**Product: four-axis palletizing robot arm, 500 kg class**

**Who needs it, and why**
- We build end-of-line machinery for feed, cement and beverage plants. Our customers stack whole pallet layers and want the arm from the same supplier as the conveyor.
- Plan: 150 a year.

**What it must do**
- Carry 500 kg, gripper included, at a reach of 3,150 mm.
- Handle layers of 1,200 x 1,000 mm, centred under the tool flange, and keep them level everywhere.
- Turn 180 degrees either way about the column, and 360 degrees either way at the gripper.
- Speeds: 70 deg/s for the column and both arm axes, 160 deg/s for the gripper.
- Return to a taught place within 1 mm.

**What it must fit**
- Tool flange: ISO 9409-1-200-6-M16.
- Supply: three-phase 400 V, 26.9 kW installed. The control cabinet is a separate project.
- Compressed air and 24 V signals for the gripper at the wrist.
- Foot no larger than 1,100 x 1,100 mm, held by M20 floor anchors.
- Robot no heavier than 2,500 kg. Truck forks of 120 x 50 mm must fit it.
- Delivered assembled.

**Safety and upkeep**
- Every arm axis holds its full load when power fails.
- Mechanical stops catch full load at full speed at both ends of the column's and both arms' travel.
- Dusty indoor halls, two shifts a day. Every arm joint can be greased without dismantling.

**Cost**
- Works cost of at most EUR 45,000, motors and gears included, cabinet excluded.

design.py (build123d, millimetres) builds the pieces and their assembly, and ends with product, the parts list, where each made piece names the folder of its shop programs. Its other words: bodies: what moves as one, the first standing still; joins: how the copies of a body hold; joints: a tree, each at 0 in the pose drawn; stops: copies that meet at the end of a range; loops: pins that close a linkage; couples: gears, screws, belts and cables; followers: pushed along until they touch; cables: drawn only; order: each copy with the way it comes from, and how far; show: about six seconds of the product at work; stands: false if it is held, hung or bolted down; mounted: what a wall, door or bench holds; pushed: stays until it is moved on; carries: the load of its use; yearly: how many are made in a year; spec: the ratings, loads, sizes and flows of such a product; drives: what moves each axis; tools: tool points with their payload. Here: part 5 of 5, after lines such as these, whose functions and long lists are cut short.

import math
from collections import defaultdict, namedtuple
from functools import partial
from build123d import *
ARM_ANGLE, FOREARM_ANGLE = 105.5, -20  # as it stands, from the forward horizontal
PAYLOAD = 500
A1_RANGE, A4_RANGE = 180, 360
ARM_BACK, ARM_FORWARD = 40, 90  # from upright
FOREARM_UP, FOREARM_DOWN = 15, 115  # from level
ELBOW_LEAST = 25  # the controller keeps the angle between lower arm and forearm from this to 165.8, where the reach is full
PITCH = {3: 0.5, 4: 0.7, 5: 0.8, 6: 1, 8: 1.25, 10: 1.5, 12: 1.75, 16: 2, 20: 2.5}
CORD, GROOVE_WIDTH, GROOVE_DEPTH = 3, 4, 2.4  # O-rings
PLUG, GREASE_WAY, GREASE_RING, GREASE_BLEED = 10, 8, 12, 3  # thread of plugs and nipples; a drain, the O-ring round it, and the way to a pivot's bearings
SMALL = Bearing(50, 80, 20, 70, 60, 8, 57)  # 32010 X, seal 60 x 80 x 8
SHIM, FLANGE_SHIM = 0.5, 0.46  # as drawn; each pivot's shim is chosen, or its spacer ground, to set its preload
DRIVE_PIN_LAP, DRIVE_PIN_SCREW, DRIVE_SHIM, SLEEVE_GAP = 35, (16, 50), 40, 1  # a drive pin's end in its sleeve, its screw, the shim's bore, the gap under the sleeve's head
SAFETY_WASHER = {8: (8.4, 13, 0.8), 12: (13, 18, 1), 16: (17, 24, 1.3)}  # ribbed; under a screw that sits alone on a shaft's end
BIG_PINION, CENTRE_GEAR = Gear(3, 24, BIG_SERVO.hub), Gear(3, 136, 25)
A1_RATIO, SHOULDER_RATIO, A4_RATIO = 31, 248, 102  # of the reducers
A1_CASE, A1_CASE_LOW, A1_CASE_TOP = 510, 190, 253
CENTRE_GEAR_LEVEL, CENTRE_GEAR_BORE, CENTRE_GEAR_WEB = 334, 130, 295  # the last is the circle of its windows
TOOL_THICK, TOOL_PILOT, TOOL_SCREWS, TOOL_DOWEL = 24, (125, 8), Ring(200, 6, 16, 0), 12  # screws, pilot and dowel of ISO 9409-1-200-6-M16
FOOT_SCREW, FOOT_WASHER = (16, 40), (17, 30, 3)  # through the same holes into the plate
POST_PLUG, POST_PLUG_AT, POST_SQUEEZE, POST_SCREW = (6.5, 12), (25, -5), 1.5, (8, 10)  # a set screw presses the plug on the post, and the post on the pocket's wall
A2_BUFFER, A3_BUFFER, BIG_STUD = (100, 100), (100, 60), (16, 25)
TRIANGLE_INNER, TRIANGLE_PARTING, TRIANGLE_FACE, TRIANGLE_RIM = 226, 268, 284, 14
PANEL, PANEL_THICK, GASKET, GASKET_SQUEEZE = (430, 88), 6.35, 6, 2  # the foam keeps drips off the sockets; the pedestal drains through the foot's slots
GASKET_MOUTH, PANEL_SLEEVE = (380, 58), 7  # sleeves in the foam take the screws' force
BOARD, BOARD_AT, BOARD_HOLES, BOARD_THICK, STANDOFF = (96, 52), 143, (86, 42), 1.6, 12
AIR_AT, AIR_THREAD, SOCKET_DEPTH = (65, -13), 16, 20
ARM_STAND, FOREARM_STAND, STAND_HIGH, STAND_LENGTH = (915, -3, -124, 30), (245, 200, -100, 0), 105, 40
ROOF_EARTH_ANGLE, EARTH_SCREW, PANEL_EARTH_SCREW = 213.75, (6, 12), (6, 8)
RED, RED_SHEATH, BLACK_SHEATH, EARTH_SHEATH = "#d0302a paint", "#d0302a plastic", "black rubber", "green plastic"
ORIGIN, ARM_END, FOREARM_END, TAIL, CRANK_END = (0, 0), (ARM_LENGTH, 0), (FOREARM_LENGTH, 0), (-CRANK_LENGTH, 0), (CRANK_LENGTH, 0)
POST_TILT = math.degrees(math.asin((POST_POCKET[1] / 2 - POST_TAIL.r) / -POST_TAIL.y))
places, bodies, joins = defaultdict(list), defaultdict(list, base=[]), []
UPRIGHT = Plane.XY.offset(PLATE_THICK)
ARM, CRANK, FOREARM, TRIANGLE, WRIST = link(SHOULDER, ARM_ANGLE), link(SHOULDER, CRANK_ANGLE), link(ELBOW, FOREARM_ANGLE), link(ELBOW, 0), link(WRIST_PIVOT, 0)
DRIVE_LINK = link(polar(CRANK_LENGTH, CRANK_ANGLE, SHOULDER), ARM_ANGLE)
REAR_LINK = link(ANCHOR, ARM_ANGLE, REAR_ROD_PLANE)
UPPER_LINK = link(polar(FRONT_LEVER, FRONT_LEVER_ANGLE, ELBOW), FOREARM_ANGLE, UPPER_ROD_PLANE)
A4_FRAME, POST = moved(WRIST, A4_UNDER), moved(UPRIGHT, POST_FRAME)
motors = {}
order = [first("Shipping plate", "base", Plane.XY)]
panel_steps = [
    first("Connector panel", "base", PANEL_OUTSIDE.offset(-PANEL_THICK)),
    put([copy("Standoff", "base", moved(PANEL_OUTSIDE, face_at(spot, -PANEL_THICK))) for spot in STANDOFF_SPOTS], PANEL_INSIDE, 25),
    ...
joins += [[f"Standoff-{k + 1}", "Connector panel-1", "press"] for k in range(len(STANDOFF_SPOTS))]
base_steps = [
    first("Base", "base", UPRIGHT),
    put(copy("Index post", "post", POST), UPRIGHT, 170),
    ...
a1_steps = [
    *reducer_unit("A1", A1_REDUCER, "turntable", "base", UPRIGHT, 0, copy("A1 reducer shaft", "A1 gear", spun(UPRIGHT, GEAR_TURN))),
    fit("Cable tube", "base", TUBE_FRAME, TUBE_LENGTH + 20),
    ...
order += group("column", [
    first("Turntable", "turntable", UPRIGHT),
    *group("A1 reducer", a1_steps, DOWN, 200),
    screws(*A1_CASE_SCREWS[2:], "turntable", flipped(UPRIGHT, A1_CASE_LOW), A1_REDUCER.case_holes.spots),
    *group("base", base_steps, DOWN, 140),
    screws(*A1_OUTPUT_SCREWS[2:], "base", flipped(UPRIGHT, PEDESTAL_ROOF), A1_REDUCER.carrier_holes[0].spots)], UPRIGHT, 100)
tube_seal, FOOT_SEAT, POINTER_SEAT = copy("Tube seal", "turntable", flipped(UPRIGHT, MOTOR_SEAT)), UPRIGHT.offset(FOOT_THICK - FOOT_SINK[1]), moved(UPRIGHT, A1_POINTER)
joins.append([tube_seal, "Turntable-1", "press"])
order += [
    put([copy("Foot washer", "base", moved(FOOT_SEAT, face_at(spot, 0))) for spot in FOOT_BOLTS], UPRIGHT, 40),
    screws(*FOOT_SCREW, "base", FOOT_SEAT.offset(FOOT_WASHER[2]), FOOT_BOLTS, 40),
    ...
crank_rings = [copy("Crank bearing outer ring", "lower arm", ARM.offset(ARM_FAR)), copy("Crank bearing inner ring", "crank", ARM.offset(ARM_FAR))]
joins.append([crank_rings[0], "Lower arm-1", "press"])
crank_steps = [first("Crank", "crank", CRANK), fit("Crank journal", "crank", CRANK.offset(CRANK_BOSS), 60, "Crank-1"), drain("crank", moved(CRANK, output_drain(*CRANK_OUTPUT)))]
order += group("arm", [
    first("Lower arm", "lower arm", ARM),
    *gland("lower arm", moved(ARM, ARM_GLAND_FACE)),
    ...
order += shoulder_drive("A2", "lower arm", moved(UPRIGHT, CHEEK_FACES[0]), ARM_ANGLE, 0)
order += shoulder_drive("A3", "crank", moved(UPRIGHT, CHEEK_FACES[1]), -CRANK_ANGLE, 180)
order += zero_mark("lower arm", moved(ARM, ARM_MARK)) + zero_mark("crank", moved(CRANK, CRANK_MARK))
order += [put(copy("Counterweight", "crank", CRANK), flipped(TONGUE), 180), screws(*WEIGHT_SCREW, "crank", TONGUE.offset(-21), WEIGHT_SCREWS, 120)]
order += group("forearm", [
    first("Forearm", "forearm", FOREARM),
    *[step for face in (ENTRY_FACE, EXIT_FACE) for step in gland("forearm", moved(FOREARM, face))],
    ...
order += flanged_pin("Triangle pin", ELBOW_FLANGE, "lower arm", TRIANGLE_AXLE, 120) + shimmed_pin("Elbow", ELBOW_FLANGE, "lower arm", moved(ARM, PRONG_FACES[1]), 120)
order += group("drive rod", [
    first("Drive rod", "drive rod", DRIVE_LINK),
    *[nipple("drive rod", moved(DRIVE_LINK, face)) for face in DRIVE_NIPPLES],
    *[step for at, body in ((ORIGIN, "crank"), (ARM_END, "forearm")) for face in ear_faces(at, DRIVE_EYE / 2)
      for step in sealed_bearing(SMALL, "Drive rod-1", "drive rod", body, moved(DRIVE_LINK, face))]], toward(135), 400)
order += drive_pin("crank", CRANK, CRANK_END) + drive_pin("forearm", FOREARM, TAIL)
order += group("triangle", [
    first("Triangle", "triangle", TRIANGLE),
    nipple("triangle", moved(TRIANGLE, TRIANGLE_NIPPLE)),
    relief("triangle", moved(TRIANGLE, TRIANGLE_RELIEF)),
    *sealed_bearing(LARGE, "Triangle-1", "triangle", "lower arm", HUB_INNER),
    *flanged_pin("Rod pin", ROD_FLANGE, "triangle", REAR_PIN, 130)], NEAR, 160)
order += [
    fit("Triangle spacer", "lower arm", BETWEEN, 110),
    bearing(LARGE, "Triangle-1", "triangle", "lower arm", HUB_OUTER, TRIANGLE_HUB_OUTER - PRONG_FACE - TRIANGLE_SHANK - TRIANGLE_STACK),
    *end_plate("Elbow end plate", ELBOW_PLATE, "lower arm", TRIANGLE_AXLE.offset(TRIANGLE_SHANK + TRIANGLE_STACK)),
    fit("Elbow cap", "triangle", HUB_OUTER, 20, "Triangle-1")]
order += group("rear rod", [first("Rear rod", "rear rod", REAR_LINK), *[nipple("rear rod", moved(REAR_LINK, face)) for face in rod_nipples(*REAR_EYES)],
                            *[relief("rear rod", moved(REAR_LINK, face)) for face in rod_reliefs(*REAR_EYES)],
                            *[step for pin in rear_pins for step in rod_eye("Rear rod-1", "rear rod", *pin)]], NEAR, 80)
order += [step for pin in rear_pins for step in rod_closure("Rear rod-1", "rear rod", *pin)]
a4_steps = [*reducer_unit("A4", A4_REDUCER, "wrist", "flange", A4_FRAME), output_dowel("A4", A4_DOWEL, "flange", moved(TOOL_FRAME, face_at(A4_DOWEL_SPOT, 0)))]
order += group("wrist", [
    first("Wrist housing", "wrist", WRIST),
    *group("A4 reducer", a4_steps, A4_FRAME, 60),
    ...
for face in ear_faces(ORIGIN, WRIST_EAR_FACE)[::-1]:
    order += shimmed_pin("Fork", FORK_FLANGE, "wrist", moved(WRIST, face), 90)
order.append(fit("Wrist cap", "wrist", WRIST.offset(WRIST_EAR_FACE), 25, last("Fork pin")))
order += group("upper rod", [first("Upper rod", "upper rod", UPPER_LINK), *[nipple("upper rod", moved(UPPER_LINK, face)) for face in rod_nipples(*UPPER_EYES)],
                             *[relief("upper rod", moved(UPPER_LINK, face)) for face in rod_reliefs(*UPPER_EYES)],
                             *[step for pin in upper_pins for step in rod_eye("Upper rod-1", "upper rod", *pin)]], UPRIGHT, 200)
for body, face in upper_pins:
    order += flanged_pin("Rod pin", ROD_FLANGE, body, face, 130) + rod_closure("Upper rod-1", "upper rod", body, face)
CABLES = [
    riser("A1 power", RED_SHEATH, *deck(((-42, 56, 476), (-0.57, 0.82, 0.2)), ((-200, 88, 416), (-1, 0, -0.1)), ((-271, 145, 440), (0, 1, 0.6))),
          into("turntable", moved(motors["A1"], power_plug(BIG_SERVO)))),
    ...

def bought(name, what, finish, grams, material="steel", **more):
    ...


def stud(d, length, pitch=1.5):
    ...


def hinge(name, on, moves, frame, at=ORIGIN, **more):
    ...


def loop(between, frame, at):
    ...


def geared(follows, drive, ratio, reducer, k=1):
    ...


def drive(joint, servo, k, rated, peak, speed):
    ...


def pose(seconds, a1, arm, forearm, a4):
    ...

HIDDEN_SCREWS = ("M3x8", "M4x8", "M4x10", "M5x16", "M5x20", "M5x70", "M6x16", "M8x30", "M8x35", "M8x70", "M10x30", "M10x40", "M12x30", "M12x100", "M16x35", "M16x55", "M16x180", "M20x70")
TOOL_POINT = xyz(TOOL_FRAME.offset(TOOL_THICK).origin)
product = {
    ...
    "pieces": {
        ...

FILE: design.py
        "Friction screw": {"bought": "ISO4026 M{}x{}".format(*POST_SCREW), "finish": RED},
        **bought("Drive shim", f"shim washer DIN 988 {DRIVE_SHIM} x {SMALL.bore} x {SHIM}", "steel", 3),
        **bought("Small lip seal", "radial lip seal 60 x 80 x 8 NBR", "black rubber", 30, "rubber NBR"), **bought("Large lip seal", "radial lip seal 80 x 100 x 10 NBR", "black rubber", 50, "rubber NBR"),
        **bought("Tube seal", "radial lip seal 100 x 125 x 12 NBR", "black rubber", 90, "rubber NBR"),
        **{name: {"bought": f"ORING {name.split()[-1]}x{CORD}", "material": "rubber NBR"} for name in places if name.startswith("O ring")},
        **bought("Grease plug", "screw plug M10 with hexagon socket, precoated with thread sealant", RED, 12, threads=stud(PLUG, 8)),
        **bought("Drain plug", "taper screw plug DIN 906 M10, precoated with thread sealant", RED, 3, threads=stud(PLUG, 6)),
        **bought("Grease nipple", "grease nipple DIN 71412 A M10 x 1.5", "zinc steel", 6, threads=stud(PLUG, 5.5)),
        **bought("Relief valve", "grease relief valve M10 x 1.5, opens at 0.5 bar", "zinc steel", 6, threads=stud(PLUG, 5.5)),
        **bought("Buffer", "polyurethane buffer 40 x 40 with M10 stud", "#dcdad2 plastic", 120, "TPU", threads=stud(10, 16)),
        **bought("Elbow buffer", "polyurethane buffer 40 x 25 with M10 stud", "#dcdad2 plastic", 90, "TPU", threads=stud(10, 16)),
        **bought("A2 buffer", "solid polyurethane buffer {} x {}, 90 Shore A, with M16 stud".format(*A2_BUFFER), "black plastic", 1150, "TPU", threads=stud(*BIG_STUD, PITCH[BIG_STUD[0]])),
        **bought("A3 buffer", "solid polyurethane buffer {} x {}, 90 Shore A, with M16 stud".format(*A3_BUFFER), "black plastic", 780, "TPU", threads=stud(*BIG_STUD, PITCH[BIG_STUD[0]])),
        **bought("Power socket", "modular heavy-duty connector 16 B, 12 x 40 A (70 A for 10 s), 16 x 10 A and PE, 690 V, keyed", "grey paint", 380, "aluminium"),
        **bought("Signal socket", "heavy-duty connector 16 B, 72 x 10 A, 250 V, keyed", "grey paint", 300, "aluminium"),
        "Standoff": {"bought": f"STANDOFF M3x{STANDOFF}"},
        **bought("Air inlet", "bulkhead air coupling M16 for 10 mm hose, 10 bar", "brass", 70, "brass", threads=stud(AIR_THREAD, 16)),
        "Air inlet nut": {"bought": f"ISO4035 M{AIR_THREAD}x1.5"},
        **bought("Tool outlet", "gripper junction box: 12-pole connector, 24 V 2 A, and one pneumatic port", RED, 180, "aluminium"),
        **bought("Harness clamp", "cable clamp 78 on a bridge bracket", "zinc steel", 450), **bought("Clamp insert", "slit strain relief insert 78 for eleven cables", "black rubber", 45, "rubber NBR"),
        **bought("Cable bush", "split edge bush 90 with a bore of 80", "black rubber", 30, "rubber NBR"),
        **bought("Cable gland", "split cable entry flange with strain relief for five cables, for two M5 screws", "black plastic", 70, "PA6"),
        **bought("Harness stand", f"split strain relief block for five cables, on a stand {STAND_HIGH} high", "black plastic", 130, "PA6"),
        **bought("Harness clip", "split strain relief block for five cables", "black plastic", 35, "PA6"), **bought("Strain relief bar", "split strain relief bar for twelve cables, on two legs", "black plastic", 220, "PA6"),
        **bought("Battery cover", "flanged box 120 x 62 x 36", "black plastic", 45, "ABS"), **bought("Lead grommet", "cable grommet 8 for a 3 mm lead", "black rubber", 1, "rubber NBR"),
        **bought("Earth lock washer", "serrated lock washer DIN 6798 A6.4", "zinc steel", 0.4), **bought("Earth lug", "ring cable lug M6, 6 mm2", "copper", 3, "copper"),
        "Earth screw": {"bought": f"ISO4762 M{EARTH_SCREW[0]}x{EARTH_SCREW[1]}"}, "Panel earth screw": {"bought": f"ISO4762 M{PANEL_EARTH_SCREW[0]}x{PANEL_EARTH_SCREW[1]}"},
        **bought("Panel sleeve", f"spacer sleeve 5.2 x {PANEL_SLEEVE} x {GASKET - GASKET_SQUEEZE}", "zinc steel", 0.5), "Foot washer": {"bought": f"ISO7089 M{FOOT_SCREW[0]}", "finish": RED},
        **{f"Safety washer {d}": {"bought": f"ribbed safety washer S{d}, {bore} x {outer} x {thick}", "finish": "blackened steel", "material": "spring steel", "grams": grams}
           for (d, (bore, outer, thick)), grams in zip(SAFETY_WASHER.items(), (0.5, 0.9, 2.2))},
        **{name: {"bought": f"ISO4762 {name.split()[-1]}", "finish": "blackened steel" if name.endswith(HIDDEN_SCREWS) else RED} for name in places if name.startswith("Screw")},
    },
    "bodies": dict(bodies),
    "joins": joins,
    "joints": [
        hinge("A1", "base", "turntable", UPRIGHT.offset(A1_CASE_TOP), range=[-A1_RANGE, A1_RANGE]),
        hinge("stop post", "base", "post", POST, range=[-POST_TILT, POST_TILT], holds_by=["Friction plug-1", "Index post-1"]),
        hinge("A2", "turntable", "lower arm", ARM, range=[90 - ARM_FORWARD - ARM_ANGLE, 90 + ARM_BACK - ARM_ANGLE]),
        hinge("A3", "turntable", "crank", CRANK, range=[-FOREARM_DOWN - FOREARM_ANGLE, FOREARM_UP - FOREARM_ANGLE], after={"A2": 180 - FOREARM_DOWN - ELBOW_LEAST - ARM_ANGLE}),
        # The controller ties A2 to A3 by the elbow's limits, and lets the tool go under the foot's level only on a raised stand
        hinge("elbow", "lower arm", "forearm", FOREARM),
        hinge("wrist pivot", "forearm", "wrist", WRIST),
        hinge("A4", "wrist", "flange", A4_FRAME, range=[-A4_RANGE, A4_RANGE]),
        hinge("triangle pivot", "lower arm", "triangle", TRIANGLE.offset(TRIANGLE_PARTING)),
        hinge("drive rod foot", "crank", "drive rod", DRIVE_LINK),
        hinge("rear rod foot", "turntable", "rear rod", REAR_LINK),
        hinge("upper rod foot", "triangle", "upper rod", UPPER_LINK),
        hinge("A1 gear", "turntable", "A1 gear", UPRIGHT.offset(CENTRE_GEAR_LEVEL)),
        *[hinge(f"{axis} rotor", "wrist" if axis == "A4" else "turntable", f"{axis} rotor", frame) for axis, frame in motors.items()],
    ],
    "stops": [{"joint": "stop post", "at": way * POST_TILT, "between": ["Index post-1", "Base-1"]} for way in (-1, 1)],
    "followers": [{"joint": "stop post", "between": ["Index post-1", "Turntable-1"], "pushed": True}],
    "loops": [loop(["drive rod", "forearm"], DRIVE_LINK, ARM_END), loop(["rear rod", "triangle"], REAR_LINK, ARM_END), loop(["upper rod", "wrist"], UPPER_LINK, FOREARM_END)],
    "couples": [
        geared("A1 gear", "A1", -A1_RATIO, "A1"),
        {"follows": "A1 rotor", "drive": "A1 gear", "ratio": -CENTRE_GEAR.teeth / BIG_PINION.teeth, "between": ["Large pinion-1", "Centre gear-1"]},
        geared("A2 rotor", "A2", SHOULDER_RATIO, "Shoulder"), geared("A3 rotor", "A3", -SHOULDER_RATIO, "Shoulder", 2), geared("A4 rotor", "A4", -A4_RATIO, "A4"),
    ],
    # Rated and peak are the reducers' own; size 700 is the largest that the 430 housings take, and nothing balances A2. With full load and the lower arm level it asks 11200 N m,
    # over rated and under peak: the motor lifts that with 56 N m of its 119 (at 80 % efficiency), and the brake holds it with 45 of 73.
    # The controller lowers A2's speed with the load, to 25 degrees a second there, and keeps the cubic mean of a cycle's torque under the rating
    "drives": [drive("A1", "Large", 1, 4900, 12000, 70), drive("A2", "Large", 2, 7000, 17500, 70), drive("A3", "Large", 3, 7000, 17500, 70), drive("A4", "Wrist", 1, 1600, 4000, 160)],
    "tools": [{"on": "Tool flange-1", "at": TOOL_POINT, "payload_kg": PAYLOAD}],
    "carries": [{"on": ["Tool flange-1"], "newtons": round(9.81 * PAYLOAD)}],
    # Supplies, all from the control cabinet, which is left out:
    #   drives' output, 3 x 400 V, 26.9 kW, behind a 63 A breaker and each drive's current limit: to the power socket (40 A contacts)
    #   PE: from the power socket to the panel, from there to base and turntable, and on to the wrist, each wire's end on a screw of its own; also a core of each motor's cable
    #   brake rail, 24 V, 6 A, through a fuse and the safety contactors: to the power socket (10 A contacts)
    #   encoder rail, 5 V, 1 A, and tool rail, 24 V, 2 A, each fused: to the signal socket
    # On the robot:
    #   encoder backup, 3.6 V, 0.1 mA: from the battery board, through its diodes and resistor, to the signal socket, and on with each encoder's cable
    # A1, A2, A3 motors (26 A, 65 A peak) and their brakes (1.3 A): drives 1 to 3, one 16 mm cable each, 4 x 6 + 2 x 1 mm2
    # A4 motor (15 A, 38 A peak) and its brake (0.8 A): drive 4, the 12 mm cable, 4 x 2.5 + 2 x 0.75 mm2
    # Encoders and winding thermistors: the feedback input of each drive, one 8 mm screened cable each, 4 pairs
    # Gripper: valve outputs and sensor inputs on the fifth 8 mm cable; air at 6 bar in the 10 mm hose
    # Stop buttons and gate switch, on cabinet and pendant: two channels that cut the drives and the brake rail
    "cables": CABLES,
    "order": order,
    "show": [pose(1.3, -70, 75, -20, -70), pose(0.9, -70, 52, -48, -70), pose(0.9, -70, 85, -5, -70), pose(2.6, 110, 85, -5, 200), pose(1, 110, 45, -42, 200), pose(0.9, 110, 85, -10, 200),
             pose(1.6, 0, ARM_ANGLE, FOREARM_ANGLE, 0)],
    "stands": False,
    "mounted": ["Shipping plate-1"],  # unloaded, it stands on the plate; for work the foot comes off it, and eight M20 anchors hold it to the floor
    "spec": {"grams": 2210000 + 222000, "volts": 400, "watts": 26900,  # the robot, and its shipping plate
             "mates": [["Tool flange-1", f"PCD {TOOL_SCREWS.circle}"]]},
}
